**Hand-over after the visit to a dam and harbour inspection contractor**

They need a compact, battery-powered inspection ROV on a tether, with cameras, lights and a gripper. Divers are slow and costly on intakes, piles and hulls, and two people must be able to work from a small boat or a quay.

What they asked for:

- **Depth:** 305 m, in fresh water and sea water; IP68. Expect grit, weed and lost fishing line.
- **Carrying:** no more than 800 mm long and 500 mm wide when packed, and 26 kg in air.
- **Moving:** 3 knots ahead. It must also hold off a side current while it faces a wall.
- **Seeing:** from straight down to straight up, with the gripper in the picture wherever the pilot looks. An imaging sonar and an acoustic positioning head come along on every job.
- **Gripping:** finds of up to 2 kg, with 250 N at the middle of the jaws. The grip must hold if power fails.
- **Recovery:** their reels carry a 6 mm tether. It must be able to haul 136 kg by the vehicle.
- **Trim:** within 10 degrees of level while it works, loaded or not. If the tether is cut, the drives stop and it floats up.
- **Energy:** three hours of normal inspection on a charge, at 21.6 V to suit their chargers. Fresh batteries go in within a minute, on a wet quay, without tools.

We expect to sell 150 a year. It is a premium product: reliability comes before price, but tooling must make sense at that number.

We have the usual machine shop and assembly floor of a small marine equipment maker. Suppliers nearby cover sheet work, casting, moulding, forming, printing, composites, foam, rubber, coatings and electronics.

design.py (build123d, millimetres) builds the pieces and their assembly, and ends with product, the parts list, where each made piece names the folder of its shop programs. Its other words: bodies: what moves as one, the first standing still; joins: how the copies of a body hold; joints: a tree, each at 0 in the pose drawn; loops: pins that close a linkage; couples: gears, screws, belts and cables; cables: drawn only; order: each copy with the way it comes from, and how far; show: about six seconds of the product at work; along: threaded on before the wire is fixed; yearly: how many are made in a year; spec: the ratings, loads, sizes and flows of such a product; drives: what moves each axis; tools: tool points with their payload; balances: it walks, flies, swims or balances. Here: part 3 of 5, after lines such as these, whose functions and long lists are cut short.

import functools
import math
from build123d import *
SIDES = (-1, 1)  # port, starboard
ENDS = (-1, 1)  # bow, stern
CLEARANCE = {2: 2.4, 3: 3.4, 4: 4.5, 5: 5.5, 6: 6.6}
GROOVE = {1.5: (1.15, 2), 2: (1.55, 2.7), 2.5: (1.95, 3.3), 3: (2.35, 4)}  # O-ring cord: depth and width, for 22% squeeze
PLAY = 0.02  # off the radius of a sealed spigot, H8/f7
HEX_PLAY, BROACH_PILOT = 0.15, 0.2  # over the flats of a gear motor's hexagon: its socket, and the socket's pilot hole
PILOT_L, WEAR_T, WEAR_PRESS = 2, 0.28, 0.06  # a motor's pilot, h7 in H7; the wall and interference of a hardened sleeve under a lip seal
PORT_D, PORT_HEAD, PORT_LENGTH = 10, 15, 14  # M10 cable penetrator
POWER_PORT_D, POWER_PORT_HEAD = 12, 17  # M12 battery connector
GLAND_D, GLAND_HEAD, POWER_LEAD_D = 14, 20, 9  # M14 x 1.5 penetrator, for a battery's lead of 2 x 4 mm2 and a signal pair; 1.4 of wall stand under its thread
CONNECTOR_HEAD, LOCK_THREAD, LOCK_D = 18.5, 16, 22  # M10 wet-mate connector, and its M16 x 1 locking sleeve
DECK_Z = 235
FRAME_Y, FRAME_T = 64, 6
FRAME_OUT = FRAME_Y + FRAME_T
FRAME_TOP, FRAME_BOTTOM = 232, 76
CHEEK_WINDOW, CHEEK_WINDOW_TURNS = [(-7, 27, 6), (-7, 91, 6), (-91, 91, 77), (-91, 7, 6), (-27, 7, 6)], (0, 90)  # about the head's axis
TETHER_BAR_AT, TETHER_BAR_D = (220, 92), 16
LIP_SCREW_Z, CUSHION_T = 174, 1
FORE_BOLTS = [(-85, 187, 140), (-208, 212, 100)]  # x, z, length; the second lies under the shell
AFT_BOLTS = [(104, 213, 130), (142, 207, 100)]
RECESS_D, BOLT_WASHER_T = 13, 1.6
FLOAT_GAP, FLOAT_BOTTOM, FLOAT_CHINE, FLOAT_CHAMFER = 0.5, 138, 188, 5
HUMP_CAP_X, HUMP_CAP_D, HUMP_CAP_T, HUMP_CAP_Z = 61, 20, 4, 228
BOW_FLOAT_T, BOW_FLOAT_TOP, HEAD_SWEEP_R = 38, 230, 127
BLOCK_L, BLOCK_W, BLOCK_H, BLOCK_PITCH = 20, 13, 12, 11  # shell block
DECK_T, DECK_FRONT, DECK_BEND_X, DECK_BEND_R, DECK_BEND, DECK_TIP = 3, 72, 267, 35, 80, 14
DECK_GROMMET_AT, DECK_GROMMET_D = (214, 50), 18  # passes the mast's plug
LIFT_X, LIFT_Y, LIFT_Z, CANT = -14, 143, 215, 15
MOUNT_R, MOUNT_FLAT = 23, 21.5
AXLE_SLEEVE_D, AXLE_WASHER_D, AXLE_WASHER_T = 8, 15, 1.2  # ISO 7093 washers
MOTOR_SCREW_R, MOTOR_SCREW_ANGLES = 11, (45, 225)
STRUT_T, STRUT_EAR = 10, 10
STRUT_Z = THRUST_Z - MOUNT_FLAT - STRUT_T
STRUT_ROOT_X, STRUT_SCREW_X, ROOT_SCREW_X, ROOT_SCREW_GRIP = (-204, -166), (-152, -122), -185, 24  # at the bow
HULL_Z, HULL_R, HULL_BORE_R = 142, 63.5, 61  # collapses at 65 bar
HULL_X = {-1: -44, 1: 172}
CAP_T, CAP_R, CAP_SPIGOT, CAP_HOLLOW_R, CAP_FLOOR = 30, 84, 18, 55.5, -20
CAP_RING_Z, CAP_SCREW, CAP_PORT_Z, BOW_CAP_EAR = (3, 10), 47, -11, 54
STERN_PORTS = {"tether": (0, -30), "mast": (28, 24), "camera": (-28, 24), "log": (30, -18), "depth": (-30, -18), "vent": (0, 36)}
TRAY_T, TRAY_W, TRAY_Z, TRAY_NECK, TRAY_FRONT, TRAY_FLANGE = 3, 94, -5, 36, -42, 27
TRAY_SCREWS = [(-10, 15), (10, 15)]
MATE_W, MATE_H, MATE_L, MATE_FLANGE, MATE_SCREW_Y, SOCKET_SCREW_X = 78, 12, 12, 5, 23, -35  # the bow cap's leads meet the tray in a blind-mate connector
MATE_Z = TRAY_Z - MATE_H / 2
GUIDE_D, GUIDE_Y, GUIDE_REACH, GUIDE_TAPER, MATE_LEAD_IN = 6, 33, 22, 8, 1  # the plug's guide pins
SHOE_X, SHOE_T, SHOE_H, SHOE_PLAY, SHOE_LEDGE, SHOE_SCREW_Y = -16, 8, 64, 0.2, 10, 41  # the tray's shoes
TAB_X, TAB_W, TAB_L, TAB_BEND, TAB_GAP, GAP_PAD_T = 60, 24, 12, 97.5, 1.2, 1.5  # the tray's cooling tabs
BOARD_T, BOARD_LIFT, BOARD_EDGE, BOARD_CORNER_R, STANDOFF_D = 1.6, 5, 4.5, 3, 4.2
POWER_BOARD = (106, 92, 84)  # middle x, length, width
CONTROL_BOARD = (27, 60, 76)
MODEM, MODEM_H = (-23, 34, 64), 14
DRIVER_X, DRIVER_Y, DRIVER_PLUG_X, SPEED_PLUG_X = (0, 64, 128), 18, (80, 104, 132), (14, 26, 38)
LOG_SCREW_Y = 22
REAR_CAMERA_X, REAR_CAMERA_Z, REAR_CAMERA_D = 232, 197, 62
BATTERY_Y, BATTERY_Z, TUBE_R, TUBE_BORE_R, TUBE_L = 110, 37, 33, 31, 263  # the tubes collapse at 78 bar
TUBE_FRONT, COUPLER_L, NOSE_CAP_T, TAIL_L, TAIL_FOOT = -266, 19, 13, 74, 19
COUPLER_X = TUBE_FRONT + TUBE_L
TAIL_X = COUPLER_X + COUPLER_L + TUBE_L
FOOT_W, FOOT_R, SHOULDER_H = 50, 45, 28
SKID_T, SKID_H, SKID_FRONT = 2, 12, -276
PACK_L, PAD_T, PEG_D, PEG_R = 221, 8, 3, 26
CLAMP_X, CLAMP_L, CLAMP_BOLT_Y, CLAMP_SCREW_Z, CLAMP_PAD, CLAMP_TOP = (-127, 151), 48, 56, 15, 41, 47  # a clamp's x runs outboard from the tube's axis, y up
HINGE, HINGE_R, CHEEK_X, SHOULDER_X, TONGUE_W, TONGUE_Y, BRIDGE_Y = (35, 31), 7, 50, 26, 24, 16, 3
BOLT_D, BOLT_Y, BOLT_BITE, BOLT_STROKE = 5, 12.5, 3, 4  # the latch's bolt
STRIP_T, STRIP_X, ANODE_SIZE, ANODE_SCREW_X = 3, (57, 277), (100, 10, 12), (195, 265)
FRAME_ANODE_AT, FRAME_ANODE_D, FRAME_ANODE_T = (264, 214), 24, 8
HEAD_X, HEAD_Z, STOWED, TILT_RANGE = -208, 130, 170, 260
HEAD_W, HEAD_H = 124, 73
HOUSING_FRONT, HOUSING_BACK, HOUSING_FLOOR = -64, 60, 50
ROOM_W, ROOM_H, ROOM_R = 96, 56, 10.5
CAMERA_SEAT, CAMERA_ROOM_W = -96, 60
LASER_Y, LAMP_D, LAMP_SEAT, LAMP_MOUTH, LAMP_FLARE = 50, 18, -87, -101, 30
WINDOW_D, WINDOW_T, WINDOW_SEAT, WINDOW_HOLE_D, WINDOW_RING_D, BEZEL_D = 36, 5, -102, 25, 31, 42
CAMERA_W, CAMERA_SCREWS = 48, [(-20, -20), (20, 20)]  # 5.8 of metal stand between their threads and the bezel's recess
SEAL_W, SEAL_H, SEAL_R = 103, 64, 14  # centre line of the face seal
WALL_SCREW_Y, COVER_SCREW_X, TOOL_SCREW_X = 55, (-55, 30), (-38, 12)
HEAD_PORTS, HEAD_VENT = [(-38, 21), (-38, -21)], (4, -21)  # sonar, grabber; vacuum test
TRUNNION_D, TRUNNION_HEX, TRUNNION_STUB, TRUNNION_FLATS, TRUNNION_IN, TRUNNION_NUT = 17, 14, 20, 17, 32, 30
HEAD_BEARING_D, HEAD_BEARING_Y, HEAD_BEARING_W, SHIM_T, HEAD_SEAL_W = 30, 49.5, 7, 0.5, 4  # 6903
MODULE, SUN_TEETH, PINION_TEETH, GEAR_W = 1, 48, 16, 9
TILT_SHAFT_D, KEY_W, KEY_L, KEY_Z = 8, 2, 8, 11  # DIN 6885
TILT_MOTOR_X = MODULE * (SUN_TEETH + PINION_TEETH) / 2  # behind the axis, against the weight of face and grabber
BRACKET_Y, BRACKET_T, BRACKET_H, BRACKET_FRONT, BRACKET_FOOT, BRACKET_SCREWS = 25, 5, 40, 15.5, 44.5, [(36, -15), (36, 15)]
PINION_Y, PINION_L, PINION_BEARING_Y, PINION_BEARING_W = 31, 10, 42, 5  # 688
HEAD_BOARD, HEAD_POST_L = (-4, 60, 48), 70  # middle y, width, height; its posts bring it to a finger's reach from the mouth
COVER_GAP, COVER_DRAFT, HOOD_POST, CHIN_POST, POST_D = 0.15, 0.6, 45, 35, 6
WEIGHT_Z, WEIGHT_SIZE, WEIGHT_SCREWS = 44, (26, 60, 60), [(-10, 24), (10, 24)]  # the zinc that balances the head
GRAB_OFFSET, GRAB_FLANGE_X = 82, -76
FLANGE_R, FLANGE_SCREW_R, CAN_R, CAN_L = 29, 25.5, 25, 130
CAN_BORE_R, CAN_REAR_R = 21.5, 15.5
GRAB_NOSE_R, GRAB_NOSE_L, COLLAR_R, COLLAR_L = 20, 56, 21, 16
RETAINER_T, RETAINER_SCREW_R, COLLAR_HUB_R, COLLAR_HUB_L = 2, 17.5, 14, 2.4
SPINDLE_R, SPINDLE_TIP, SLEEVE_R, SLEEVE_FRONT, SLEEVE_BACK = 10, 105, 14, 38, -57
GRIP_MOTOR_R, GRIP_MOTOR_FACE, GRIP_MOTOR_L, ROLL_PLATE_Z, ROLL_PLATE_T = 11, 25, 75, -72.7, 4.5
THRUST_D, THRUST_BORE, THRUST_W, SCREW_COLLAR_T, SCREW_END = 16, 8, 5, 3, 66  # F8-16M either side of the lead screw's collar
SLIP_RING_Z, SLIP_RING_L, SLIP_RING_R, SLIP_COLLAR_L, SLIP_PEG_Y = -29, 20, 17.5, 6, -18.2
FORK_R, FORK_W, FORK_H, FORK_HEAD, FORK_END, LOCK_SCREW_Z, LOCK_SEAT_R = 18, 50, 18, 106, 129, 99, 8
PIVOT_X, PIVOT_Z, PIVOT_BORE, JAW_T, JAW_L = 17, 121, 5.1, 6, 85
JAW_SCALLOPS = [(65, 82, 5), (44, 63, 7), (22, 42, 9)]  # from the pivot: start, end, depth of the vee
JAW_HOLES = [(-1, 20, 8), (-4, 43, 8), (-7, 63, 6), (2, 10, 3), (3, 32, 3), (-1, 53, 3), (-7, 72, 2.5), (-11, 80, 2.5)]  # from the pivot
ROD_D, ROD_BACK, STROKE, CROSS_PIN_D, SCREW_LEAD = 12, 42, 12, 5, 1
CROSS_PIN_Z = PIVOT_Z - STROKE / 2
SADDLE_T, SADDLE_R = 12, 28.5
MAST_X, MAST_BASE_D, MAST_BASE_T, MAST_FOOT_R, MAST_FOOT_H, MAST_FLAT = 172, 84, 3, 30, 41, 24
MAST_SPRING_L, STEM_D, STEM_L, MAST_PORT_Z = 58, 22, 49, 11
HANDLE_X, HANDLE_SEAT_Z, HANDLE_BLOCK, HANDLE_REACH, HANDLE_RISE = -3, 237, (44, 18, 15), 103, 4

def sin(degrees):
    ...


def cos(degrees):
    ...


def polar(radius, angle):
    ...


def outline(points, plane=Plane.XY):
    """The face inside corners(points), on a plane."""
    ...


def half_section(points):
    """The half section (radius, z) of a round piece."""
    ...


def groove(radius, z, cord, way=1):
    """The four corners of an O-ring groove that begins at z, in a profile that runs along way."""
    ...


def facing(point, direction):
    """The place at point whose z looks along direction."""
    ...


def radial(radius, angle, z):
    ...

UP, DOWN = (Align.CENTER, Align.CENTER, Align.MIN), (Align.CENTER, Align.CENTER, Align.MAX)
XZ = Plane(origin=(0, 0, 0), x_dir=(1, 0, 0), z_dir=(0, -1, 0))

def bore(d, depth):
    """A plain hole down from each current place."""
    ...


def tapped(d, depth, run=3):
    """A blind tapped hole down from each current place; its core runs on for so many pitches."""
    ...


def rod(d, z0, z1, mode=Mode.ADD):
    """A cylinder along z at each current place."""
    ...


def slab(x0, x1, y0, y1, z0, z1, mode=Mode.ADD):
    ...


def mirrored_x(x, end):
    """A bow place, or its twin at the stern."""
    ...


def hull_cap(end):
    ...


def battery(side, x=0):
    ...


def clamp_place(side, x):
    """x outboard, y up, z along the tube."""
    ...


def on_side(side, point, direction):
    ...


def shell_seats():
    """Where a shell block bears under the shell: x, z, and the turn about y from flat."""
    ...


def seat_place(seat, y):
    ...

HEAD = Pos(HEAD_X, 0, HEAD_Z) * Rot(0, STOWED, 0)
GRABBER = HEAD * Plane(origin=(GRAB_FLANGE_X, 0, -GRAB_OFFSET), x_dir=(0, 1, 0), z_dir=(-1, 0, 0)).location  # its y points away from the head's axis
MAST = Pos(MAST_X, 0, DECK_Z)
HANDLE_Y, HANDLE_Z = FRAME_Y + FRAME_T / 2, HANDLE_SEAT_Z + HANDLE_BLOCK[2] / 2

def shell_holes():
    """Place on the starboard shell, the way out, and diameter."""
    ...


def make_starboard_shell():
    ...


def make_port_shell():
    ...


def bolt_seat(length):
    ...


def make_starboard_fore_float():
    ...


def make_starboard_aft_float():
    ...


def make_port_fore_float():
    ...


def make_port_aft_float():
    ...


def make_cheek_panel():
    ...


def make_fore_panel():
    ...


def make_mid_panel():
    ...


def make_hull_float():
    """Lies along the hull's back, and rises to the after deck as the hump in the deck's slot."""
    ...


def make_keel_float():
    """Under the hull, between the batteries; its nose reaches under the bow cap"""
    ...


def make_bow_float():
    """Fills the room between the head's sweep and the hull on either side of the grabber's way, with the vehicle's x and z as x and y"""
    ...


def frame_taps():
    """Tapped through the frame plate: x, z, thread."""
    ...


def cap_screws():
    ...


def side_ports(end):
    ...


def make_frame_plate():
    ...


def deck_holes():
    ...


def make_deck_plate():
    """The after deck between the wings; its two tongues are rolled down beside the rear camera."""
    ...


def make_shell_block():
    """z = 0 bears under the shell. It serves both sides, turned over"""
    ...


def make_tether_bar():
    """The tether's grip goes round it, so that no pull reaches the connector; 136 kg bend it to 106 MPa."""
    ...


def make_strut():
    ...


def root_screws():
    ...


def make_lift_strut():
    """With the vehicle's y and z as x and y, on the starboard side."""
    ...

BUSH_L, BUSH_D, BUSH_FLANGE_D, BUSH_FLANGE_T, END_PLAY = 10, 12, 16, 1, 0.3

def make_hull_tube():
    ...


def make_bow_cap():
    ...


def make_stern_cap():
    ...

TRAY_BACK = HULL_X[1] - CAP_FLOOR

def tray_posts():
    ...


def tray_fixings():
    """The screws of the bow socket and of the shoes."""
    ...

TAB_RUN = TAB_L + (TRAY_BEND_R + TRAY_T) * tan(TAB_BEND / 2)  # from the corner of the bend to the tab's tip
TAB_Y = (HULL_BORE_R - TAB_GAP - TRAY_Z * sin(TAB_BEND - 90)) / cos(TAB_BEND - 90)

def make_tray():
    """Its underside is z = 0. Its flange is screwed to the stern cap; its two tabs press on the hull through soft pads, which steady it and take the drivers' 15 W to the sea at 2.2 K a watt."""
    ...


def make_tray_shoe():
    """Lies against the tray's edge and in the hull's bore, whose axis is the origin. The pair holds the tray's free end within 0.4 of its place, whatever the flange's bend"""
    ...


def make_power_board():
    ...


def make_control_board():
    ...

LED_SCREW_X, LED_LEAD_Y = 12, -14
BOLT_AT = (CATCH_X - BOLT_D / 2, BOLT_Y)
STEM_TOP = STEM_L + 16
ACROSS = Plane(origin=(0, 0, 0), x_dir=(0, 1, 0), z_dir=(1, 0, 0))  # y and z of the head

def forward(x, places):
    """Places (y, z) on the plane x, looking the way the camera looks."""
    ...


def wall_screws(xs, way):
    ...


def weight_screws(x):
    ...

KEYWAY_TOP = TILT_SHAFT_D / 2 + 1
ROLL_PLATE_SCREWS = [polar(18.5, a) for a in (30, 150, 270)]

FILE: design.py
THRUST_Z0 = (GRIP_MOTOR_FACE, GRIP_MOTOR_FACE + THRUST_W + SCREW_COLLAR_T)
THRUST_SEAT, ROD_LAND_END = THRUST_Z0[1] + THRUST_W, 93
SPINDLE = [(GRIP_MOTOR_R + 0.03, SLEEVE_BACK, -0.4), (SLEEVE_R, SLEEVE_BACK, -0.4), (SLEEVE_R, SLEEVE_FRONT - 8), (11.7, SLEEVE_FRONT - 8), (11.7, SLEEVE_FRONT), (SPINDLE_R, SLEEVE_FRONT), (SPINDLE_R, GRAB_NOSE_L + 1), (SPINDLE_R - 0.03, GRAB_NOSE_L + 2),
           (SPINDLE_R - 0.03, SPINDLE_TIP, -0.7), (ROD_D / 2 + 0.4, SPINDLE_TIP), (ROD_D / 2 + 0.4, ROD_LAND_END + 1.5), (ROD_D / 2, ROD_LAND_END), (ROD_D / 2, THRUST_SEAT), (THRUST_D / 2 + 0.05, THRUST_SEAT),
           (THRUST_D / 2 + 0.05, GRIP_MOTOR_FACE, -0.4), (GRIP_MOTOR_R + 0.03, GRIP_MOTOR_FACE)]
HUB_SCREW_Z, GRIP_SET_SCREW_Z = SLEEVE_BACK + 3.5, 14
GRIP_LEAD_Z, GRIP_SLOT_W = -44, 5  # the motor's lead slides in along this slot, and lies in it while the slip ring goes over


def make_spindle():
    """Rolls with the jaws, and holds the grip motor in its sleeve. The front bearing takes a pull on the jaws, and the rear one the sea's 1020 N. No hole enters the push rod's bore."""
    with BuildPart() as spindle:
        revolve(half_section(SPINDLE), Axis.Z)
        with Locations(*(radial(SLEEVE_R, a, HUB_SCREW_Z) for a in (0, 180))):
            bore(CLEARANCE[3], 5)
        with Locations(*(radial(SLEEVE_R, a, GRIP_SET_SCREW_Z) for a in (0, 180))):
            bore(4, 5)
        with BuildSketch(XZ.offset(-SLEEVE_R)):
            SlotCenterPoint((0, SLEEVE_BACK), (0, GRIP_LEAD_Z), GRIP_SLOT_W)
        extrude(amount=5, mode=Mode.SUBTRACT)
        with Locations(*(radial(SPINDLE_R, a, LOCK_SCREW_Z) for a in (0, 180))):  # the lock screws are tight on these floors
            bore(6.1, SPINDLE_R - LOCK_SEAT_R)
    return spindle.part


GRIP_HEX, GRIP_HEX_L, SCREW_START = 4, 6, THRUST_SEAT + 3
LEAD_SCREW = [(0, GRIP_MOTOR_FACE + 0.5), (THRUST_BORE / 2 - 0.01, GRIP_MOTOR_FACE + 0.5, -0.3), (THRUST_BORE / 2 - 0.01, THRUST_Z0[0] + THRUST_W), (7.5, THRUST_Z0[0] + THRUST_W, -0.3), (7.5, THRUST_Z0[1], -0.3), (THRUST_BORE / 2 - 0.01, THRUST_Z0[1]),
              (THRUST_BORE / 2 - 0.01, THRUST_SEAT + 1, -0.3), (3, THRUST_SEAT + 1), (3, SCREW_END, -0.7), (0, SCREW_END)]


def make_lead_screw():
    """Its collar passes the rod's force to two thrust bearings, so that the gear motor only turns it, by the hexagon."""
    with BuildPart() as screw:
        revolve(half_section(LEAD_SCREW), Axis.Z)
        with BuildSketch(Plane.XY.offset(GRIP_MOTOR_FACE)):
            RegularPolygon((GRIP_HEX + HEX_PLAY) / 2, 6, major_radius=False)
        extrude(amount=GRIP_HEX_L, mode=Mode.SUBTRACT)
        rod(GRIP_HEX + BROACH_PILOT, GRIP_MOTOR_FACE, GRIP_MOTOR_FACE + GRIP_HEX_L + 1, Mode.SUBTRACT)
    return screw.part


HUB_FRONT, HUB_BACK, HUB_STEM_R, HUB_NECK_R = GRIP_MOTOR_FACE - GRIP_MOTOR_L - SHIM_T, ROLL_PLATE_Z + ROLL_PLATE_T + 0.2, 6, 7.5
REAR_BEARING_D, REAR_BEARING_W = 28, 8  # 6001
DOG_W, DOG_L = 6, 8
DRIVE_HUB = [(0, HUB_BACK), (HUB_STEM_R + 0.005, HUB_BACK, -0.4), (HUB_STEM_R + 0.005, HUB_BACK + REAR_BEARING_W), (HUB_NECK_R, HUB_BACK + REAR_BEARING_W), (HUB_NECK_R, SLEEVE_BACK - 2), (SLEEVE_R, SLEEVE_BACK - 2, -0.3),
             (SLEEVE_R, SLEEVE_BACK), (GRIP_MOTOR_R, SLEEVE_BACK), (GRIP_MOTOR_R, HUB_FRONT, -0.5), (0, HUB_FRONT)]


def make_drive_hub():
    """Shuts the sleeve and backs the grip motor through a shim, which is chosen to suit the motor's length; its socket takes the hexagon on the roll motor's shaft."""
    with BuildPart() as hub:
        revolve(half_section(DRIVE_HUB), Axis.Z)
        with BuildSketch(Plane.XY.offset(HUB_BACK)):
            RegularPolygon((DOG_W + HEX_PLAY) / 2, 6, major_radius=False)
        extrude(amount=DOG_L, mode=Mode.SUBTRACT)
        rod(DOG_W + BROACH_PILOT, HUB_BACK, HUB_BACK + DOG_L + 2, Mode.SUBTRACT)
        with Locations(*(radial(GRIP_MOTOR_R, a, HUB_SCREW_Z) for a in (0, 180))):
            tapped(3, 5)
    return hub.part


ROLL_CUP_L, ROLL_FLOOR, ROLL_PILOT_D = ROLL_PLATE_T + REAR_BEARING_W - 0.5, ROLL_PLATE_T - 0.5, 11
ROLL_PLATE = [(ROLL_PILOT_D / 2, 0), (CAN_BORE_R - PLAY, 0, -0.3), (CAN_BORE_R - PLAY, ROLL_CUP_L, -0.3), (REAR_BEARING_D / 2, ROLL_CUP_L, -0.5), (REAR_BEARING_D / 2, ROLL_PLATE_T), (12.7, ROLL_PLATE_T), (12.7, ROLL_FLOOR), (ROLL_PILOT_D / 2, ROLL_FLOOR)]
ROLL_SCREW_X, ROLL_LEAD_Y, ROLL_NOTCH_W, ROLL_SCREW_SEAT = 9.5, 14, 5, 2


def make_roll_plate():
    """Centres the roll motor's pilot on the rear bearing; the slip ring's lead passes through its notch."""
    with BuildPart() as plate:
        revolve(half_section(ROLL_PLATE), Axis.Z)
        with Locations(*((s * ROLL_SCREW_X, 0, ROLL_FLOOR) for s in SIDES)):
            bore(CLEARANCE[3], ROLL_FLOOR)
            bore(6, ROLL_FLOOR - ROLL_SCREW_SEAT)
        with Locations(*((x, y, ROLL_CUP_L) for x, y in ROLL_PLATE_SCREWS)):
            bore(CLEARANCE[3], ROLL_CUP_L)
        with BuildSketch(), Locations((0, ROLL_LEAD_Y + 5)):
            SlotCenterToCenter(10, ROLL_NOTCH_W, rotation=90)
        extrude(amount=ROLL_CUP_L, mode=Mode.SUBTRACT)
    return plate.part


COLLAR_Z = GRAB_NOSE_L + RETAINER_T + COLLAR_HUB_L + 0.3
FORK_Z = COLLAR_Z + COLLAR_L
COLLAR = [(SPINDLE_R + 0.1, -COLLAR_HUB_L, -0.5), (COLLAR_HUB_R, -COLLAR_HUB_L, -0.3), (COLLAR_HUB_R, 0), (COLLAR_R, 0, -1), (COLLAR_R, COLLAR_L, -1.5), (SPINDLE_R + 0.1, COLLAR_L, -0.5)]


def make_collar():
    """Keeps grit and line off the roll seal."""
    with BuildPart() as collar:
        revolve(half_section(COLLAR), Axis.Z)
    return collar.part


FORK = [(SPINDLE_R, FORK_Z, -0.5), (FORK_R, FORK_Z, -0.5), (FORK_R, FORK_HEAD), (27, FORK_HEAD), (27, FORK_END), (ROD_D / 2 + 0.25, FORK_END), (ROD_D / 2 + 0.25, SPINDLE_TIP), (SPINDLE_R, SPINDLE_TIP)]
FORK_SLOT_Z, FORK_GAP = SPINDLE_TIP + 2.5, 13


def make_fork():
    with BuildPart() as fork:
        revolve(half_section(FORK), Axis.Z)
        with BuildPart(mode=Mode.INTERSECT):
            slab(-FORK_W / 2, FORK_W / 2, -FORK_H / 2, FORK_H / 2, FORK_HEAD, FORK_END)
            fillet(faces().sort_by(Axis.Z)[-1].edges().filter_by(Axis.Y), 7)
            rod(2 * FORK_R + 2, FORK_Z, FORK_HEAD)
        slab(-30, 30, -JAW_T / 2 - 0.15, JAW_T / 2 + 0.15, FORK_SLOT_Z, FORK_END, Mode.SUBTRACT)
        slab(-FORK_GAP / 2, FORK_GAP / 2, -20, 20, FORK_SLOT_Z, FORK_END, Mode.SUBTRACT)
        with Locations(*(facing((s * PIVOT_X, FORK_H / 2, PIVOT_Z), (0, 1, 0)) for s in SIDES)):
            bore(PIVOT_BORE, FORK_H)
        with Locations(*(radial(FORK_R, a, LOCK_SCREW_Z) for a in (0, 180))):
            bore(6, 10)
    return fork.part


LEVER_SLOT = [(-PIVOT_X * k, -STROKE / 2 * k) for k in (0.93, 1.03)]
LAP_R = 8.5


def make_jaw():
    """The pivot is the origin, y points to the tip and -x to the other jaw, which is this one turned over. The levers lap at half thickness.
    Round work nests between two teeth: on a 48 tube the outer one leans back by 2 degrees or more in the two outer scallops, so it holds without friction."""
    inner = 0.2 - PIVOT_X
    teeth = [p for start, end, depth in JAW_SCALLOPS for p in ((inner, end), (inner + depth, (start + end) / 2, 0.8 * depth), (inner, start))]
    with BuildPart() as jaw:
        with BuildSketch():
            add(outline([(7, -7, 6), (11, 22, 60), (4, 60, 80), (-10, JAW_L, 4), (inner, JAW_L), *teeth, (inner, 20), (-7, 14, 3.5), (-7, 3, 3.5), (-PIVOT_X - 7, 0, 6), (-PIVOT_X - 4.5, -14, 6), (-7, -9.5, 8)]))
            for x, y, d in JAW_HOLES:
                with Locations((x, y)):
                    Circle(d / 2, mode=Mode.SUBTRACT)
            Circle(PIVOT_BORE / 2, mode=Mode.SUBTRACT)
            SlotCenterPoint(Vector(LEVER_SLOT[0]) / 2 + Vector(LEVER_SLOT[1]) / 2, LEVER_SLOT[1], CROSS_PIN_D + 0.1, mode=Mode.SUBTRACT)
        extrude(amount=JAW_T / 2, both=True)
        slab(-40, -LAP_R, -20, 8, -0.1, JAW_T, Mode.SUBTRACT)
    return jaw.part


ROD_TIP, ROD_RING_Z, ROD_THREAD = CROSS_PIN_Z + 7, (73, 78), SCREW_END + 2 - ROD_BACK
PUSH_ROD = [(0, ROD_BACK), (ROD_D / 2 - 0.025, ROD_BACK, -0.5), *(p for z in ROD_RING_Z for p in groove(ROD_D / 2 - 0.025, z, 1.5)), (ROD_D / 2 - 0.025, ROD_TIP, -0.7), (0, ROD_TIP)]
CLEVIS_Z, CROSS_PIN_BORE = CROSS_PIN_Z - 11, CROSS_PIN_D - 0.03


def make_push_rod():
    """Bronze, as the nut of the lead screw; it pulls 1560 N for 311 N at the middle of the jaws."""
    with BuildPart() as push:
        revolve(half_section(PUSH_ROD), Axis.Z)
        with Locations(facing((0, 0, ROD_BACK), (0, 0, -1))):
            tapped(6, ROD_THREAD)
        slab(-10, 10, -JAW_T / 2 - 0.15, JAW_T / 2 + 0.15, CLEVIS_Z, ROD_TIP, Mode.SUBTRACT)
        with Locations(facing((0, ROD_D / 2, CROSS_PIN_Z), (0, 1, 0))):
            bore(CROSS_PIN_BORE, ROD_D)
    return push.part


SADDLE_EAR, SADDLE_SCREW_SEAT = 6, 11


def make_grabber_saddle():
    """Round the canister, whose axis is the origin, with the housing at -y. The rear one is screwed to the canister's thick end."""
    top, w = HEAD_H / 2 - GRAB_OFFSET, WALL_SCREW_Y + 3.8
    with BuildPart() as saddle:
        with BuildSketch():
            half = [(w, top), (w, top + SADDLE_EAR), (SADDLE_R, top + SADDLE_EAR, 12), (SADDLE_R, 0)]
            add(outline(half + [(-x, *rest) for x, *rest in half[::-1]]))
            Circle(SADDLE_R)
            Circle(CAN_R + PLAY, mode=Mode.SUBTRACT)
        extrude(amount=SADDLE_T / 2, both=True)
        with Locations(*(facing((x, top, 0), (0, -1, 0)) for x in (-WALL_SCREW_Y, WALL_SCREW_Y))):
            bore(CLEARANCE[4], SADDLE_EAR)
        with Locations(facing((0, top, 0), (0, -1, 0))):
            bore(CLEARANCE[4], 22)
            bore(8, -top - CAN_R - SADDLE_SCREW_SEAT)
    return saddle.part


# Bought parts


@functools.cache
def make_screw(kind, d, length):
    """The origin is the middle of the face that bears."""
    head_r, head_h = {"ISO4762": ({2: 1.9, 3: 2.75, 4: 3.5, 5: 4.25, 6: 5}.get(d), d), "ISO7380": ({3: 2.85, 4: 3.8, 5: 4.75, 6: 5.25}.get(d), 0.55 * d), "TAPPING": (0.95 * d, 0.83 * d), "ISO4026": (d / 2, 0)}[kind]
    tip = [(0.1 * d, -length), (d / 2, 0.8 * d - length)] if kind == "TAPPING" else [(d / 2, -length, -0.12 * d)]
    head = {"ISO4762": [(head_r, 0), (head_r, head_h, -0.1 * d)], "ISO4026": []}.get(kind, [(head_r, 0), (head_r, 0.15 * head_h), (0.8 * head_r, 0.65 * head_h), (0.42 * head_r, head_h)])
    with BuildPart() as screw:
        revolve(half_section([(0, -length), *tip, (d / 2, 0), *head, (0, head_h)]), Axis.Z)
        with BuildSketch(Plane.XY.offset(head_h)):
            RegularPolygon((0.4 if kind == "ISO4762" else 0.27) * d, 6, major_radius=False)
        extrude(amount=-0.4 * d, mode=Mode.SUBTRACT)
    return screw.part


@functools.cache
def make_ring(inner, outer, height):
    """Washers, spacers, bearing rings, shaft seals and ring magnets."""
    with BuildPart() as ring:
        rod(outer, 0, height)
        rod(inner, 0, height, Mode.SUBTRACT)
    return ring.part


@functools.cache
def make_nut(d, flats, height, collar=0):
    with BuildPart() as nut:
        with BuildSketch():
            RegularPolygon(flats / 2, 6, major_radius=False)
        extrude(amount=height)
        if collar:
            rod(0.92 * flats, height, height + collar)
        rod(d, 0, height + collar, Mode.SUBTRACT)
    return nut.part


@functools.cache
def make_o_ring(inside, cord):
    with BuildPart() as ring:
        Torus((inside + cord) / 2, cord / 2)
    return ring.part


def make_face_seal():
    """An O-ring as it lies in the face plate's groove."""
    with BuildPart() as seal:
        with BuildSketch(mode=Mode.PRIVATE) as path:
            RectangleRounded(SEAL_W, SEAL_H, SEAL_R)
        with BuildSketch(Plane.YZ), Locations((SEAL_H / 2, 0)):
            Circle(1)
        sweep(path=path.wire())
    return seal.part


def make_e_clip():
    with BuildPart() as clip:
        add(make_ring(4, 9, 0.7))
        slab(0, 5, -1.7, 1.7, 0, 1, Mode.SUBTRACT)
    return clip.part


def make_post(length, d=4, stud=7, across=POST_D):
    """Round standoff with a stud under it."""
    with BuildPart() as post:
        rod(across, 0, length)
        rod(d, -stud, 0)
        with Locations((0, 0, length)):
            bore(d, 10)
    return post.part


def make_pin(d, length):
    with BuildPart() as pin:
        rod(d, 0, length)
        chamfer(pin.edges().filter_by(GeomType.CIRCLE), 0.4)
    return pin.part


LATCH_THREAD, LATCH_HEAD = 11, 5


def make_latch_case():
    """z = 0 lies on the jaw's cheek."""
    with BuildPart() as case:
        add(make_nut(BOLT_D + 0.1, 10, LATCH_HEAD))
        rod(8, -LATCH_THREAD, 0)
        rod(BOLT_D + 0.1, -LATCH_THREAD, 0, Mode.SUBTRACT)
    return case.part


def make_latch_bolt():
    """Round, so that it works however the case stands on its thread."""
    tip = TONGUE_W / 2 - BOLT_BITE - CLAMP_L / 2
    with BuildPart() as bolt:
        rod(BOLT_D, tip, LATCH_HEAD + 1)
        chamfer(bolt.faces().sort_by(Axis.Z)[0].edges(), 0.5)
        rod(7, LATCH_HEAD, LATCH_HEAD + 5)
        with Locations(facing((0, -5.5, LATCH_HEAD + 9), (1, 0, 0))):
            Torus(8, 0.9)
    return bolt.part


def make_bar_anode():
    length, height, thickness = ANODE_SIZE
    with BuildPart() as anode:
        Box(length, height, thickness, align=UP)
        with Locations(*((e * (ANODE_SCREW_X[1] - ANODE_SCREW_X[0]) / 2, 0, thickness) for e in ENDS)):
            bore(CLEARANCE[5], thickness)
    return anode.part


PORT_THREAD, LEAD_D, LAMP_STUD, WEIGHT_SEAT = 7, 5, 6, 11


def port_fitting(height, d=PORT_D, head=PORT_HEAD):
    """Thread and hexagon, with its own O-ring under the head."""
    rod(d, -PORT_THREAD, 0)
    with BuildSketch(mode=Mode.PRIVATE) as hexagon:
        RegularPolygon(head / 2, 6)
    extrude(hexagon.sketch, amount=height)


def make_penetrator(d=PORT_D, head=PORT_HEAD, cable=LEAD_D):
    with BuildPart() as gland:
        port_fitting(6, d, head)
        rod(cable + 6 if d == PORT_D else head - 3, 6, PORT_LENGTH)
        rod(cable + 0.4, -PORT_THREAD, PORT_LENGTH, Mode.SUBTRACT)
    return gland.part


LEAD_PLUG_Z, LEAD_PLUG_SEAT, LEAD_PLUG_SHOULDER, LEAD_PLUG_END = 7, 14, 19, 28


def make_hull_connector():
    """The half that stays in the cap, and passes the frame plate's slot."""
    with BuildPart() as socket:
        port_fitting(LEAD_PLUG_Z, head=CONNECTOR_HEAD)
        rod(LOCK_THREAD, LEAD_PLUG_Z, LEAD_PLUG_SEAT)
        rod(10, LEAD_PLUG_Z, LEAD_PLUG_SEAT, Mode.SUBTRACT)
        rod(LEAD_D + 0.4, -PORT_THREAD, LEAD_PLUG_Z, Mode.SUBTRACT)
    return socket.part


def make_lead_plug():
    way = LEAD_D / 2 + 0.2
    with BuildPart() as plug:
        revolve(half_section([(way, LEAD_PLUG_Z), (5.15, LEAD_PLUG_Z, -0.5), (5.15, LEAD_PLUG_SEAT), (7, LEAD_PLUG_SEAT), (7, LEAD_PLUG_SHOULDER), (5.5, LEAD_PLUG_SHOULDER), (4.5, LEAD_PLUG_END), (way, LEAD_PLUG_END)]), Axis.Z)
    return plug.part


def make_locking_sleeve():
    """Screwed on the connector by hand, it holds the plug down by its shoulder"""
    mouth, top = LEAD_PLUG_Z + 0.5, LEAD_PLUG_SHOULDER + 3
    with BuildPart() as sleeve:
        revolve(half_section([(LOCK_THREAD / 2, mouth), (LOCK_D / 2, mouth, -0.5), (LOCK_D / 2, top, -1.5), (5.7, top), (5.7, LEAD_PLUG_SHOULDER), (LOCK_THREAD / 2, LEAD_PLUG_SHOULDER)]), Axis.Z)
        with PolarLocations(LOCK_D / 2 + 0.8, 12):
            rod(3, mouth, top, Mode.SUBTRACT)
    return sleeve.part


def make_bow_plug():
    """On the bow cap's floor. Its guide pins find the tray's socket from 3 off, and turn the cap true before its O-rings enter the tube."""
    shank = MATE_L + GUIDE_REACH - GUIDE_TAPER
    with BuildPart() as plug:
        slab(-MATE_W / 2, MATE_W / 2, -MATE_H / 2, MATE_H / 2, 0, MATE_FLANGE)
        slab(-19, 19, -MATE_H / 2, MATE_H / 2, MATE_FLANGE, MATE_L)
        slab(-16, 16, -3, 3, MATE_L, MATE_L + 7)
        chamfer(plug.faces().sort_by(Axis.Z)[-1].edges(), MATE_LEAD_IN)
        with Locations(*((s * GUIDE_Y, 0) for s in SIDES)):
            rod(GUIDE_D, MATE_FLANGE, shank)
            with Locations((0, 0, shank)):
                Cone(GUIDE_D / 2, 1, GUIDE_TAPER, align=UP)
        with Locations(*((s * MATE_SCREW_Y, 0, MATE_FLANGE) for s in SIDES)):
            bore(CLEARANCE[3], MATE_FLANGE)
    return plug.part


MATE_FACE = HULL_X[-1] + CAP_FLOOR + MATE_L + 0.5


def make_bow_socket():
    """Under the tray, in the tray's frame."""
    with BuildPart() as socket:
        slab(MATE_FACE, SOCKET_SCREW_X + 5, -MATE_W / 2, MATE_W / 2, -MATE_H, 0)
        slab(MATE_FACE, MATE_FACE + 7, -16.3, 16.3, -MATE_H / 2 - 3.3, 3.3 - MATE_H / 2, Mode.SUBTRACT)
        with Locations(*(facing((MATE_FACE, s * GUIDE_Y, -MATE_H / 2), (-1, 0, 0)) for s in SIDES)):
            bore(GUIDE_D + 0.2, GUIDE_REACH + 1)
        chamfer([edge for mouth in socket.faces().sort_by(Axis.X)[0].inner_wires() for edge in mouth.edges()], MATE_LEAD_IN)
        with Locations(*((SOCKET_SCREW_X, s * MATE_SCREW_Y) for s in SIDES)):
            bore(3, 7)
    return socket.part


def make_port_plug():
    """Vent plug, relief valve and depth sensor share this outside."""
    with BuildPart() as plug:
        port_fitting(5)
    return plug.part


PLUG_L, ELBOW_H, ELBOW_L = 44, 16, 22


def make_straight_connector():
    with BuildPart() as plug:
        port_fitting(4)
        revolve(half_section([(0, 4), (8.5, 4, -1), (8.5, 26, -1.5), (5.5, 28), (4.5, PLUG_L), (0, PLUG_L)]), Axis.Z)
        rod(6.4, -PORT_THREAD, PLUG_L, Mode.SUBTRACT)
    return plug.part


def make_elbow_connector():
    with BuildPart() as plug:
        port_fitting(5, POWER_PORT_D, POWER_PORT_HEAD)
        rod(16, 5, ELBOW_H + 8)
        with Locations(facing((0, 0, ELBOW_H), (1, 0, 0))):
            rod(13, 0, ELBOW_L)
    return plug.part


def motor_case(d, length, shaft_d, screws=(), pilot_d=0, taper=0.5):
    """A motor's case under its face at z = 0, with a pilot on that face and M3 holes in it."""
    with BuildPart() as case:
        revolve(half_section([(0, -length), (d / 2, -length, -taper), (d / 2, 0, -0.5), *([(pilot_d / 2 - 0.01, 0), (pilot_d / 2 - 0.01, PILOT_L, -0.3), (0, PILOT_L)] if pilot_d else [(0, 0)])]), Axis.Z)
        rod(shaft_d + 0.1, -12, PILOT_L, Mode.SUBTRACT)
        for place in screws:
            with Locations(place):
                bore(3, 6)
    return case.part


def motor_shaft(d, length, flat_from=None):
    with BuildPart() as shaft:
        rod(d, -11.9, length)
        if flat_from:
            slab(d / 2 - 0.5, d, -d, d, flat_from, length, Mode.SUBTRACT)
    return shaft.part


THRUSTER_MOTOR_SCREWS = [polar(MOTOR_SCREW_R, a) for a in MOTOR_SCREW_ANGLES]
ROLL_MOTOR_SCREWS = [(s * ROLL_SCREW_X, 0) for s in SIDES]
TILT_MOTOR_L, ROLL_MOTOR_L = 68, 44


def make_tilt_shaft():
    with BuildPart() as shaft:
        add(motor_shaft(TILT_SHAFT_D - 0.02, PINION_BEARING_Y + PINION_BEARING_W - BRACKET_Y))
        slab(KEYWAY_TOP - KEY_W - 0.2, TILT_SHAFT_D, -KEY_W / 2, KEY_W / 2, KEY_Z - KEY_L / 2, KEY_Z + KEY_L / 2, Mode.SUBTRACT)
    return shaft.part


def make_block(length, width, height):
    """Key, gap pad and leak probe."""
    with BuildPart() as block:
        Box(length, width, height, align=UP)
    return block.part


def make_grommet(inside, hole, wall, lip):
    with BuildPart() as grommet:
        rod(hole + 2 * lip, -1, wall + 1)
        add(make_ring(hole, hole + 10, wall), mode=Mode.SUBTRACT)
        rod(inside, -1, wall + 1, Mode.SUBTRACT)
    return grommet.part


def make_hexagon_shaft(d, flats, start, end):
    """The output shaft of the roll and of the grip motor."""
    with BuildPart() as shaft:
        add(motor_shaft(d, end))
        with BuildSketch(Plane.XY.offset(start)):
            Circle(d)
            RegularPolygon(flats / 2, 6, major_radius=False, mode=Mode.SUBTRACT)
        extrude(amount=end, mode=Mode.SUBTRACT)
    return shaft.part


def make_slip_ring_rotor():
    with BuildPart() as rotor:
        add(make_ring(2 * SLEEVE_R + 0.06, 2 * SLIP_RING_R, SLIP_COLLAR_L + SLIP_RING_L))
        with Locations(radial(SLIP_RING_R, 0, SLIP_COLLAR_L / 2)):
            bore(3, 5)
    return rotor.part


def make_slip_ring_stator():
    """Its peg enters the grabber's nose."""
    with BuildPart() as stator:
        add(make_ring(2 * SLIP_RING_R + 0.2, 2 * CAN_BORE_R - 0.4, SLIP_RING_L))
        with Locations((0, SLIP_PEG_Y, SLIP_RING_L)):
            rod(2, 0, 4)
    return stator.part


def make_propeller_bush():
    with BuildPart() as bush:
        rod(BUSH_D, 0, BUSH_L)
        rod(BUSH_FLANGE_D, -BUSH_FLANGE_T, 0)
        rod(AXLE_SLEEVE_D + 0.06, -BUSH_FLANGE_T, BUSH_L, Mode.SUBTRACT)
    return bush.part


def make_encoder_rotor():
    with BuildPart() as rotor:
        with BuildSketch():
            Circle(9.5)
            RegularPolygon(TRUNNION_HEX / 2 + 0.02, 6, major_radius=False, rotation=30, mode=Mode.SUBTRACT)
        extrude(amount=6)
    return rotor.part


PACK_WAY_Y = -20  # for the lamp's leads, between the cells


def make_cell_pack():
    """Three layers of four 21700 cells between two carriers."""
    with BuildPart() as pack:
        with PolarLocations(15.5, 4, start_angle=45):
            rod(21.5, 0, PACK_L)
        for z in (0, PACK_L - 12):
            rod(2 * TUBE_BORE_R - 0.4, z, z + 12)
        rod(9, 0, PACK_L, Mode.SUBTRACT)
        with Locations((0, PACK_WAY_Y)):
            rod(6, 0, PACK_L, Mode.SUBTRACT)
        with Locations((0, PEG_R)):
            rod(PEG_D + 0.1, -3, 0)
    return pack.part


def make_flood_led():
    with BuildPart() as led:
        rod(34, 0, 2)
        revolve(half_section([(0, 2), (8, 2), (8, 10, 7), (0, 10)]), Axis.Z)
        with Locations(*((s * LED_SCREW_X, 0, 2) for s in SIDES)):
            bore(CLEARANCE[3], 2)
    return led.part


def make_module(length, width, height, holes=()):
    """A bought circuit module: its board, and the room of its parts."""
    with BuildPart() as module:
        slab(-length / 2, length / 2, -width / 2, width / 2, 0, BOARD_T)
        slab(2 - length / 2, length / 2 - 2, (9 if holes else 2) - width / 2, width / 2 - (9 if holes else 2), BOARD_T, height)
        for x, y in holes:
            with Locations((x, y, BOARD_T)):
                bore(3.2, BOARD_T)
    return module.part


def make_lamp(length, lenses, lens_d):
    """Lamp or laser: a hollow M10 stud, with its own O-ring under the body, and a rim round the lenses with two holes for a pin spanner."""
    with BuildPart() as lamp:
        revolve(half_section([(0, -LAMP_STUD), (PORT_D / 2, -LAMP_STUD, -0.5), (PORT_D / 2, 0), (LAMP_D / 2, 0, -0.5), (LAMP_D / 2, length, -0.5), (0, length)]), Axis.Z)
        with Locations(*((s * 7.3, 0, length) for s in SIDES)):
            bore(1.2, 1.5)
        rod(LAMP_D - 5.5, length - 1.2, length, Mode.SUBTRACT)
        with Locations(*((x, y, length - 0.2) for x, y in lenses)):
            rod(lens_d, -1, 0)
            bore(0.4 * lens_d, 0.6)
    return lamp.part


def make_head_weight():
    """In the head's frame."""
    length = WEIGHT_SIZE[0]
    with BuildPart() as weight:
        with Locations((HOUSING_BACK + length / 2, 0, WEIGHT_Z)):
            Box(*WEIGHT_SIZE)
        chamfer(weight.faces().sort_by(Axis.X)[-1].edges(), 2)
        with Locations(*weight_screws(HOUSING_BACK)):
            rod(CLEARANCE[4], 0, length, Mode.SUBTRACT)
            rod(8, WEIGHT_SEAT, length, Mode.SUBTRACT)
    return weight.part


def make_round_unit(d, length):
    """Window, hump cap, clamp buffer and the pack's protection module."""
    with BuildPart() as unit:
        rod(d, 0, length)
        chamfer(unit.edges().filter_by(GeomType.CIRCLE), 0.5)
    return unit.part


CAMERA_L = 34


def make_camera():
    """z = 0 lies on the face plate, and the lens looks along z."""
    with BuildPart() as camera:
        slab(-CAMERA_W / 2, CAMERA_W / 2, -CAMERA_W / 2, CAMERA_W / 2, -3, 0)
        slab(-12, 12, -12, 12, -CAMERA_L, -3)
        revolve(half_section([(0, 0), (11, 0), (11, 3, -1), (7, 3), (5, 5), (0, 5)]), Axis.Z)
        with Locations(*((-y, z) for y, z in CAMERA_SCREWS)):
            bore(CLEARANCE[3], 3)
    return camera.part


SONAR_BACK, SONAR_LUG_T, SONAR_PLUG = 42, 4, (HEAD_PORTS[0][0], 58)


def make_sonar():
    """In the head's frame."""
    z = HEAD_H / 2
    with BuildPart() as sonar:
        extrude(outline([(-55, z, 12), (55, z, 12), (55, z + 30, 12), (-55, z + 30, 12)], ACROSS.offset(-92)), amount=24)
        with BuildSketch(ACROSS.offset(-92)), Locations((0, z + 16)):
            SlotOverall(98, 12)
        extrude(amount=1.5, mode=Mode.SUBTRACT)
        extrude(outline([(-47, z), (47, z), (47, 78, 10), (-47, 78, 10)], ACROSS.offset(-68)), amount=SONAR_BACK + 68)
        extrude(outline([(-62, -33), (-80, 0, 55), (-62, 33), (SONAR_BACK, 33, 10), (SONAR_BACK, -33, 10)], Plane.XY.offset(z + 30)), amount=25)
        extrude(outline([(-55, -33), (-64, -33), (-83, 0, 55), (-64, 33), (-55, 33)], Plane.XY.offset(z + 55)), amount=-4)
        for x in TOOL_SCREW_X:
            slab(x - 6, x + 6, -58.5, 58.5, z, z + SONAR_LUG_T)
        with Locations(*wall_screws(TOOL_SCREW_X, 1)):
            rod(CLEARANCE[4], 0, SONAR_LUG_T, Mode.SUBTRACT)
        with Locations(facing((SONAR_BACK, *SONAR_PLUG), (1, 0, 0))):
            rod(16, 0, 20)
    return sonar.part


LOG_H = 24


def make_velocity_log():
    with BuildPart() as log:
        revolve(half_section([(0, 0), (31, 0), (31, -LOG_H, 4), (0, -LOG_H)]), Axis.Z)
        with Locations(*((0, s * LOG_SCREW_Y) for s in SIDES)):
            bore(CLEARANCE[4], LOG_H)
            rod(8, -LOG_H, -LOG_H / 2, Mode.SUBTRACT)
    return log.part


REAR_CAMERA_L = 100


def make_rear_camera():
    """z aft, y up."""
    r, top = REAR_CAMERA_D / 2, FRAME_TOP - REAR_CAMERA_Z
    with BuildPart() as camera:
        revolve(half_section([(0, 0), (r, 0, 2), (r, REAR_CAMERA_L, 3), (r - 8, REAR_CAMERA_L), (r - 9, REAR_CAMERA_L - 1.5), (0, REAR_CAMERA_L - 1.5)]), Axis.Z)
        slab(-10, 10, r - 4, top, 2, 28)
        with Locations(*(facing((0, top, x - REAR_CAMERA_X), (0, 1, 0)) for x, _, _ in deck_holes()[-2:])):
            bore(4, 8)
    return camera.part

def make_spring_mount():
    """A close-wound spring between two M12 studs, hollow for the lead."""
    coils = [p for k in range(16) for p in ((13, 3 * k), (15, 3 * k + 1.5))]
    with BuildPart() as spring:
        revolve(half_section([(3, -13), (6, -13), (6, 0), *coils, (13, 48), (15.5, 48), (15.5, MAST_SPRING_L, -1), (6, MAST_SPRING_L), (6, MAST_SPRING_L + 13), (3, MAST_SPRING_L + 13)]), Axis.Z)
        with Locations(*(radial(15.5, a, MAST_SPRING_L - 5) for a in range(0, 360, 60))):  # for a hook spanner
            bore(3, 3)
    return spring.part


BEACON = [(0, 0, 15.5, 15.5), (20, 6, 23, 17), (29, 10, 34, 23), (42, 13, 40, 25), (54, 15, 35, 23), (63, 18, 25, 18), (67, 19, 13, 10)]  # z, middle x, half length, half width


def make_beacon():
    with BuildPart() as beacon:
        for part in (BEACON[:2], BEACON[1:]):
            for z, x, length, width in part:
                with BuildSketch(Plane.XY.offset(z)), Locations((x, 0)):
                    Ellipse(length + 0.1, width)
            loft()
        z, x, length, width = BEACON[3]
        with BuildSketch(Plane.XY.offset(z)), Locations((x, 0)):  # the seam between its two shells
            Circle(length + 5)
            Ellipse(length - 0.6, width - 0.7, mode=Mode.SUBTRACT)
        extrude(amount=0.4, both=True, mode=Mode.SUBTRACT)
        with Locations(*((x, s * (width - 3.5)) for s in SIDES)):  # the wells of their screws
            rod(5, BEACON[1][0] + 2, z - 6, Mode.SUBTRACT)
        with Locations(*(facing((0, s * 18, height), (0, s, 0)) for s in SIDES for height in (6, 13))):
            bore(3, 4.5)
        rod(STEM_D + 0.1, 0, STEM_TOP - STEM_L, Mode.SUBTRACT)
    return beacon.part


EYE_T, EYE_GAP = 4, 0.6
EYE_Y = HANDLE_BLOCK[1] / 2 + EYE_GAP + EYE_T / 2


def make_handle():
    """Two coated wire ropes in one grip, with four swaged eyes; the pivot is the y axis."""
    radius = 62
    with BuildPart() as handle:
        with Locations((HANDLE_REACH - radius, 0, 0)):
            Torus(radius, 5.5, major_angle=140, rotation=(0, 0, -70), align=None)
            with Locations(*(facing((*polar(radius, a), 0), (*polar(1, a + 90), 0)) for a in (-45, 45))):  # the grip's two ties
                rod(12.4, -1.2, 1.2)
        for s in SIDES:
            for k in SIDES:
                y = s * HANDLE_Y + k * EYE_Y
                with Locations(facing((0, y, 0), (0, 1, 0))):
                    rod(12, -EYE_T / 2, EYE_T / 2)
                    rod(5.1, -3, 3, Mode.SUBTRACT)
                slab(4, 19, y - EYE_T / 2, y + EYE_T / 2, -3, 3)
                with Locations(facing((17, y, 0), (1, 0, 0))):
                    rod(8, 0, 18)
                x, end = polar(radius + k * s * 2.4, s * 64)
                way = Vector(x + HANDLE_REACH - radius - 31, end - y, 0)
                with Locations(facing((31, y, 0), way)):
                    rod(4.5, 0, way.length)
    return handle.part


# Where the copies stand


def each(places, *locals_):
    """Every local place in every one of the places."""
    return [place * local for place in places for local in locals_]


def ring_at(z, cord):
    return Pos(0, 0, z + GROOVE[cord][1] / 2)


def z_at(z):
    return Pos(0, 0, z)


FLIP = Rot(180, 0, 0)
CAPS = [hull_cap(e) for e in ENDS]
BATTERIES = [battery(s) for s in SIDES]
CLAMPS = [clamp_place(s, x) for s in SIDES for x in CLAMP_X]
TRUNNIONS = [Plane(origin=(HEAD_X, 0, HEAD_Z), x_dir=(1, 0, 0), z_dir=(0, s, 0)).location for s in SIDES]
TUBE_X = (TUBE_FRONT, COUPLER_X + COUPLER_L)
SPIGOTS = [(TUBE_FRONT, 1), (COUPLER_X, -1), (COUPLER_X + COUPLER_L, 1), (TAIL_X, -1)]
TRAY = Pos(0, 0, HULL_Z + TRAY_Z)
BOARD_Z = TRAY_T + BOARD_LIFT
STERN_FACE = HULL_X[1] + CAP_T
SUN_ANGLE = STOWED  # where the pinion stands on the sun gear
PINION_PLACE = TRUNNIONS[1] * Pos(*polar(TILT_MOTOR_X, SUN_ANGLE), 0) * Rot(0, 0, SUN_ANGLE * (1 + SUN_TEETH / PINION_TEETH) + 180 + 180 / PINION_TEETH)
TILT_MOTOR = HEAD * Plane(origin=(TILT_MOTOR_X, BRACKET_Y, 0), x_dir=(1, 0, 0), z_dir=(0, 1, 0)).location
CAMERA = HEAD * Plane(origin=(CAMERA_SEAT, 0, 0), x_dir=(0, -1, 0), z_dir=(-1, 0, 0)).location
WINDOW = HEAD * forward(WINDOW_SEAT, [(0, 0)])[0]
HEAD_BOARD_PLACE = HEAD * Plane(origin=(HOUSING_FLOOR - HEAD_POST_L, HEAD_BOARD[0], 0), x_dir=(0, 1, 0), z_dir=(-1, 0, 0)).location
JAWS = [GRABBER * Plane(origin=(s * PIVOT_X, 0, PIVOT_Z), x_dir=(s, 0, 0), z_dir=(0, -s, 0)).location for s in SIDES]
FOOT = MAST * z_at(MAST_BASE_T)
STEM_PLACE = FOOT * z_at(MAST_FOOT_H + MAST_SPRING_L)
ANGLES = [FOOT * Rot(0, 0, a) * Pos(0, MAST_FLAT, 0) for a in (180, 0)]
HANDLE = Pos(HANDLE_X, 0, HANDLE_Z) * Rot(0, -HANDLE_RISE, 0)
REAR_CAMERA = Plane(origin=(REAR_CAMERA_X, 0, REAR_CAMERA_Z), x_dir=(0, 1, 0), z_dir=(1, 0, 0)).location
LOG = Pos(HULL_X[1] + CAP_T / 2, 0, HULL_Z - FRAME_Y)
SKIDS = [(s, k) for s in SIDES for k in SIDES]
OUTER_SKIDS, INNER_SKIDS = ([(s, k * s) for s in SIDES] for k in (1, -1))
LATCH = Pos(*BOLT_AT, CLAMP_L / 2)
BUMPER = Plane(origin=(CLAMP_PAD, 0, 0), x_dir=(0, 0, -1), z_dir=(1, 0, 0)).location
LIFT_STRUT_X = LIFT_X + MOUNT_FLAT


def strut_place(end, side):
    """The one strut serves all four corners, turned over at two."""
    up = -end * side
    return Plane(origin=(mirrored_x(0, end), 0, STRUT_Z + STRUT_T * (up < 0)), x_dir=(-end, 0, 0), z_dir=(0, 0, up)).location


def shell_block_place(seat, side):
    return seat_place(seat, side * (FRAME_OUT + BLOCK_W / 2)) * (Pos() if side > 0 else z_at(-BLOCK_H) * FLIP)


def outside(x, z, y=FRAME_OUT):
    """The same place on the port and the starboard side, looking out."""
    return [facing((x, s * y, z), (0, s, 0)) for s in SIDES]


def stern_port(name):
    y, z = STERN_PORTS[name]
    return facing((STERN_FACE, y, HULL_Z + z), (1, 0, 0))


def on_skid(x, out=SKID_T, skids=SKIDS):
    return [facing((x, s * BATTERY_Y + k * (FOOT_W / 2 + out), SKID_H / 2), (0, k if out else -k, 0)) for s, k in skids]


def upright(y):
    """A flat piece whose x and y are the vehicle's x and z, and whose thickness reaches from y to port."""
    return Pos(0, y, 0) * Rot(90, 0, 0)


FRAME_PLATES = [upright(y) for y in (-FRAME_Y, FRAME_OUT)]
FRAME_ANODES = [p * FLIP for p in outside(*FRAME_ANODE_AT, FRAME_Y)]
GAP_PADS = [TRAY * Plane(origin=(TAB_X, s * (TAB_Y + y), z), x_dir=(1, 0, 0), z_dir=(0, s * sin(TAB_BEND), -cos(TAB_BEND))).location for s in SIDES for y, z in [polar(TAB_RUN - TAB_L / 2, TAB_BEND)]]
LEAK_PROBE = CAPS[0] * Pos(0, 6 - CAP_HOLLOW_R, CAP_FLOOR)
HEAD_PROBE = Pos(HOUSING_FRONT + 10, -22, -ROOM_H / 2)
SHELL_FIXINGS = [on_side(s, point, way) for point, way, _ in shell_holes()[:5] for s in SIDES]
LEAD_PORTS = [place for x, z in side_ports(-1) + side_ports(1)[1:] for place in outside(x, z, FRAME_Y)]
BOW_PLUG = CAPS[0] * Pos(0, MATE_Z, CAP_FLOOR)


if __name__ == "__main__":
    cap_screw, button, set_screw, tapping = (functools.partial(make_screw, kind) for kind in ("ISO4762", "ISO7380", "ISO4026", "TAPPING"))

    def copies_of(piece, places):
        return [place * piece for place in places]

    penetrator, port_plug, connector = make_penetrator(), make_port_plug(), make_straight_connector()
    lock_nut = make_nut(5, 8, 4.7, 1.5)
    assembly = Compound(children=[
        *copies_of(make_frame_plate(), FRAME_PLATES),  # Frame plate
        *copies_of(make_cheek_panel(), each(FRAME_PLATES, *(Pos(HEAD_X, HEAD_Z) * Rot(0, 0, turn) for turn in CHEEK_WINDOW_TURNS))),  # Cheek panel
        *copies_of(make_fore_panel(), FRAME_PLATES),  # Fore panel
        *copies_of(make_mid_panel(), FRAME_PLATES),  # Mid panel
        facing((TETHER_BAR_AT[0], -FRAME_Y, TETHER_BAR_AT[1]), (0, 1, 0)) * make_tether_bar(),  # Tether bar-1
        *copies_of(button(6, 16), [p for x, z in [*cap_screws(), TETHER_BAR_AT] for p in outside(x, z)]),  # Frame screw
        *copies_of(make_strut(), [strut_place(e, s) for e in ENDS for s in SIDES]),  # Strut
        *copies_of(make_lift_strut(), [Plane(origin=(LIFT_STRUT_X + STRUT_T * (s < 0), 0, 0), x_dir=(0, s, 0), z_dir=(s, 0, 0)).location for s in SIDES]),  # Lift strut
        *copies_of(cap_screw(5, 16), [p for x, z, _ in frame_taps()[:6] for p in outside(x, z, FRAME_OUT + STRUT_EAR)]),  # Strut screw
        *copies_of(cap_screw(5, 30), [p for x, z in root_screws() for p in outside(x, z, FRAME_OUT + ROOT_SCREW_GRIP)]),  # Root screw
        Pos() * make_port_shell(),  # Port shell-1
        Pos() * make_starboard_shell(),  # Starboard shell-1
        Pos() * make_port_fore_float(),  # Port fore float-1
        Pos() * make_starboard_fore_float(),  # Starboard fore float-1
        Pos() * make_port_aft_float(),  # Port aft float-1
        Pos() * make_starboard_aft_float(),  # Starboard aft float-1
        *copies_of(make_ring(6.4, 12, BOLT_WASHER_T), [p for x, z, length in FORE_BOLTS + AFT_BOLTS for p in outside(x, z, bolt_seat(length) - BOLT_WASHER_T)]),  # Float washer
        *copies_of(cap_screw(6, 140), outside(*FORE_BOLTS[0][:2], bolt_seat(FORE_BOLTS[0][2]))),  # Long fore bolt
        *copies_of(cap_screw(6, 100), [p for x, z, length in (FORE_BOLTS[1], AFT_BOLTS[1]) for p in outside(x, z, bolt_seat(length))]),  # Short bolt
        *copies_of(cap_screw(6, 130), outside(*AFT_BOLTS[0][:2], bolt_seat(AFT_BOLTS[0][2]))),  # Long aft bolt
        *copies_of(make_shell_block(), [shell_block_place(seat, s) for seat in shell_seats() for s in SIDES]),  # Shell block
        *copies_of(button(4, 18), [p for x, z, _ in frame_taps()[-3:] for p in outside(x, z, FRAME_OUT + BLOCK_W)]),  # Block screw
        *copies_of(make_ring(3.6, 7, CUSHION_T), SHELL_FIXINGS),  # Shell washer
        *copies_of(button(3, 8), each(SHELL_FIXINGS[:6], z_at(0.8 * CUSHION_T))),  # Shell screw
        *copies_of(tapping(3.5, 19), each(SHELL_FIXINGS[6:], z_at(0.8 * CUSHION_T))),  # Flank screw
        Pos() * make_deck_plate(),  # Deck plate-1
        Pos(*DECK_GROMMET_AT, FRAME_TOP) * make_grommet(LEAD_D + 0.4, DECK_GROMMET_D, DECK_T, 1),  # Deck grommet-1
        *copies_of(button(3, 8), [Pos(x, y, DECK_Z) for x, y, _ in deck_holes()[:4]]),  # Deck screw
        REAR_CAMERA * make_rear_camera(),  # Rear camera-1
        *copies_of(button(4, 10), [Pos(x, y, DECK_Z) for x, y, _ in deck_holes()[4:]]),  # Rear camera screw
        LOG * make_velocity_log(),  # Velocity log-1
        *copies_of(cap_screw(4, 18), [LOG * Pos(0, s * LOG_SCREW_Y, -LOG_H / 2) * FLIP for s in SIDES]),  # Log screw

        CAPS[0] * make_hull_tube(),  # Hull tube-1
        Pos() * make_hull_float(),  # Hull float-1
        Pos(HUMP_CAP_X, 0, HUMP_CAP_Z) * make_round_unit(HUMP_CAP_D, HUMP_CAP_T),  # Hump cap-1
        Pos() * make_keel_float(),  # Keel float-1
        *copies_of(make_bow_float(), [upright(y) for y in (BOW_FLOAT_T + FLOAT_GAP - FRAME_Y, FRAME_Y - FLOAT_GAP)]),  # Bow float
        CAPS[0] * make_bow_cap(),  # Bow cap-1
        CAPS[1] * make_stern_cap(),  # Stern cap-1
        *copies_of(make_o_ring(117, 3), each(CAPS, *(ring_at(z, 3) for z in CAP_RING_Z))),  # Hull O-ring
        TRAY * make_tray(),  # Tray-1
        *copies_of(make_block(TAB_W, TAB_L - 1, GAP_PAD_T), GAP_PADS),  # Gap pad
        LEAK_PROBE * make_block(12, 8, 3),  # Leak probe-1
        *copies_of(button(4, 8), [facing((TRAY_BACK - TRAY_T, y, HULL_Z + z), (-1, 0, 0)) for y, z in TRAY_SCREWS]),  # Tray screw
        *copies_of(make_ring(3, STANDOFF_D, BOARD_Z), [TRAY * Pos(x, y) for x, y in tray_posts()]),  # Standoff
        TRAY * Pos(POWER_BOARD[0], 0, BOARD_Z) * make_power_board(),  # Power board-1
        TRAY * Pos(CONTROL_BOARD[0], 0, BOARD_Z) * make_control_board(),  # Control board-1
        TRAY * Pos(MODEM[0], 0, BOARD_Z) * make_module(*MODEM[1:], MODEM_H, [(0, y) for _, y in tray_posts()[-2:]]),  # Modem-1
        *copies_of(button(3, 6), [TRAY * Pos(x, y, BOARD_Z + BOARD_T) for x, y in tray_posts()]),  # Board screw
        *copies_of(make_module(52, 26, 10), [TRAY * Pos(x, s * DRIVER_Y) * FLIP for x in DRIVER_X for s in SIDES]),  # Thruster driver
        *copies_of(make_hull_connector(), LEAD_PORTS),  # Hull connector
        *copies_of(make_lead_plug(), LEAD_PORTS),  # Lead plug
        *copies_of(make_locking_sleeve(), LEAD_PORTS),  # Locking sleeve
        *copies_of(make_penetrator(GLAND_D, GLAND_HEAD, POWER_LEAD_D), outside(*side_ports(1)[0], FRAME_Y)),  # Battery penetrator
        *copies_of(penetrator, [stern_port("mast"), stern_port("camera"), stern_port("log")]),  # Hull penetrator
        BOW_PLUG * make_bow_plug(),  # Bow plug-1
        *copies_of(button(3, 10), [BOW_PLUG * Pos(s * MATE_SCREW_Y, 0, MATE_FLANGE) for s in SIDES]),  # Bow plug screw
        TRAY * make_bow_socket(),  # Bow socket-1
        *copies_of(button(3, 8), [TRAY * Pos(x, y, TRAY_T) for x, y in tray_fixings()[:2]]),  # Bow socket screw
        *copies_of(make_tray_shoe(), [Plane(origin=(SHOE_X, 0, HULL_Z), x_dir=(0, s, 0), z_dir=(s, 0, 0)).location for s in SIDES]),  # Tray shoe
        *copies_of(button(3, 10), [TRAY * Pos(x, y, TRAY_T) for x, y in tray_fixings()[2:]]),  # Shoe screw
        stern_port("tether") * connector,  # Tether connector-1
        stern_port("depth") * port_plug,  # Depth sensor-1
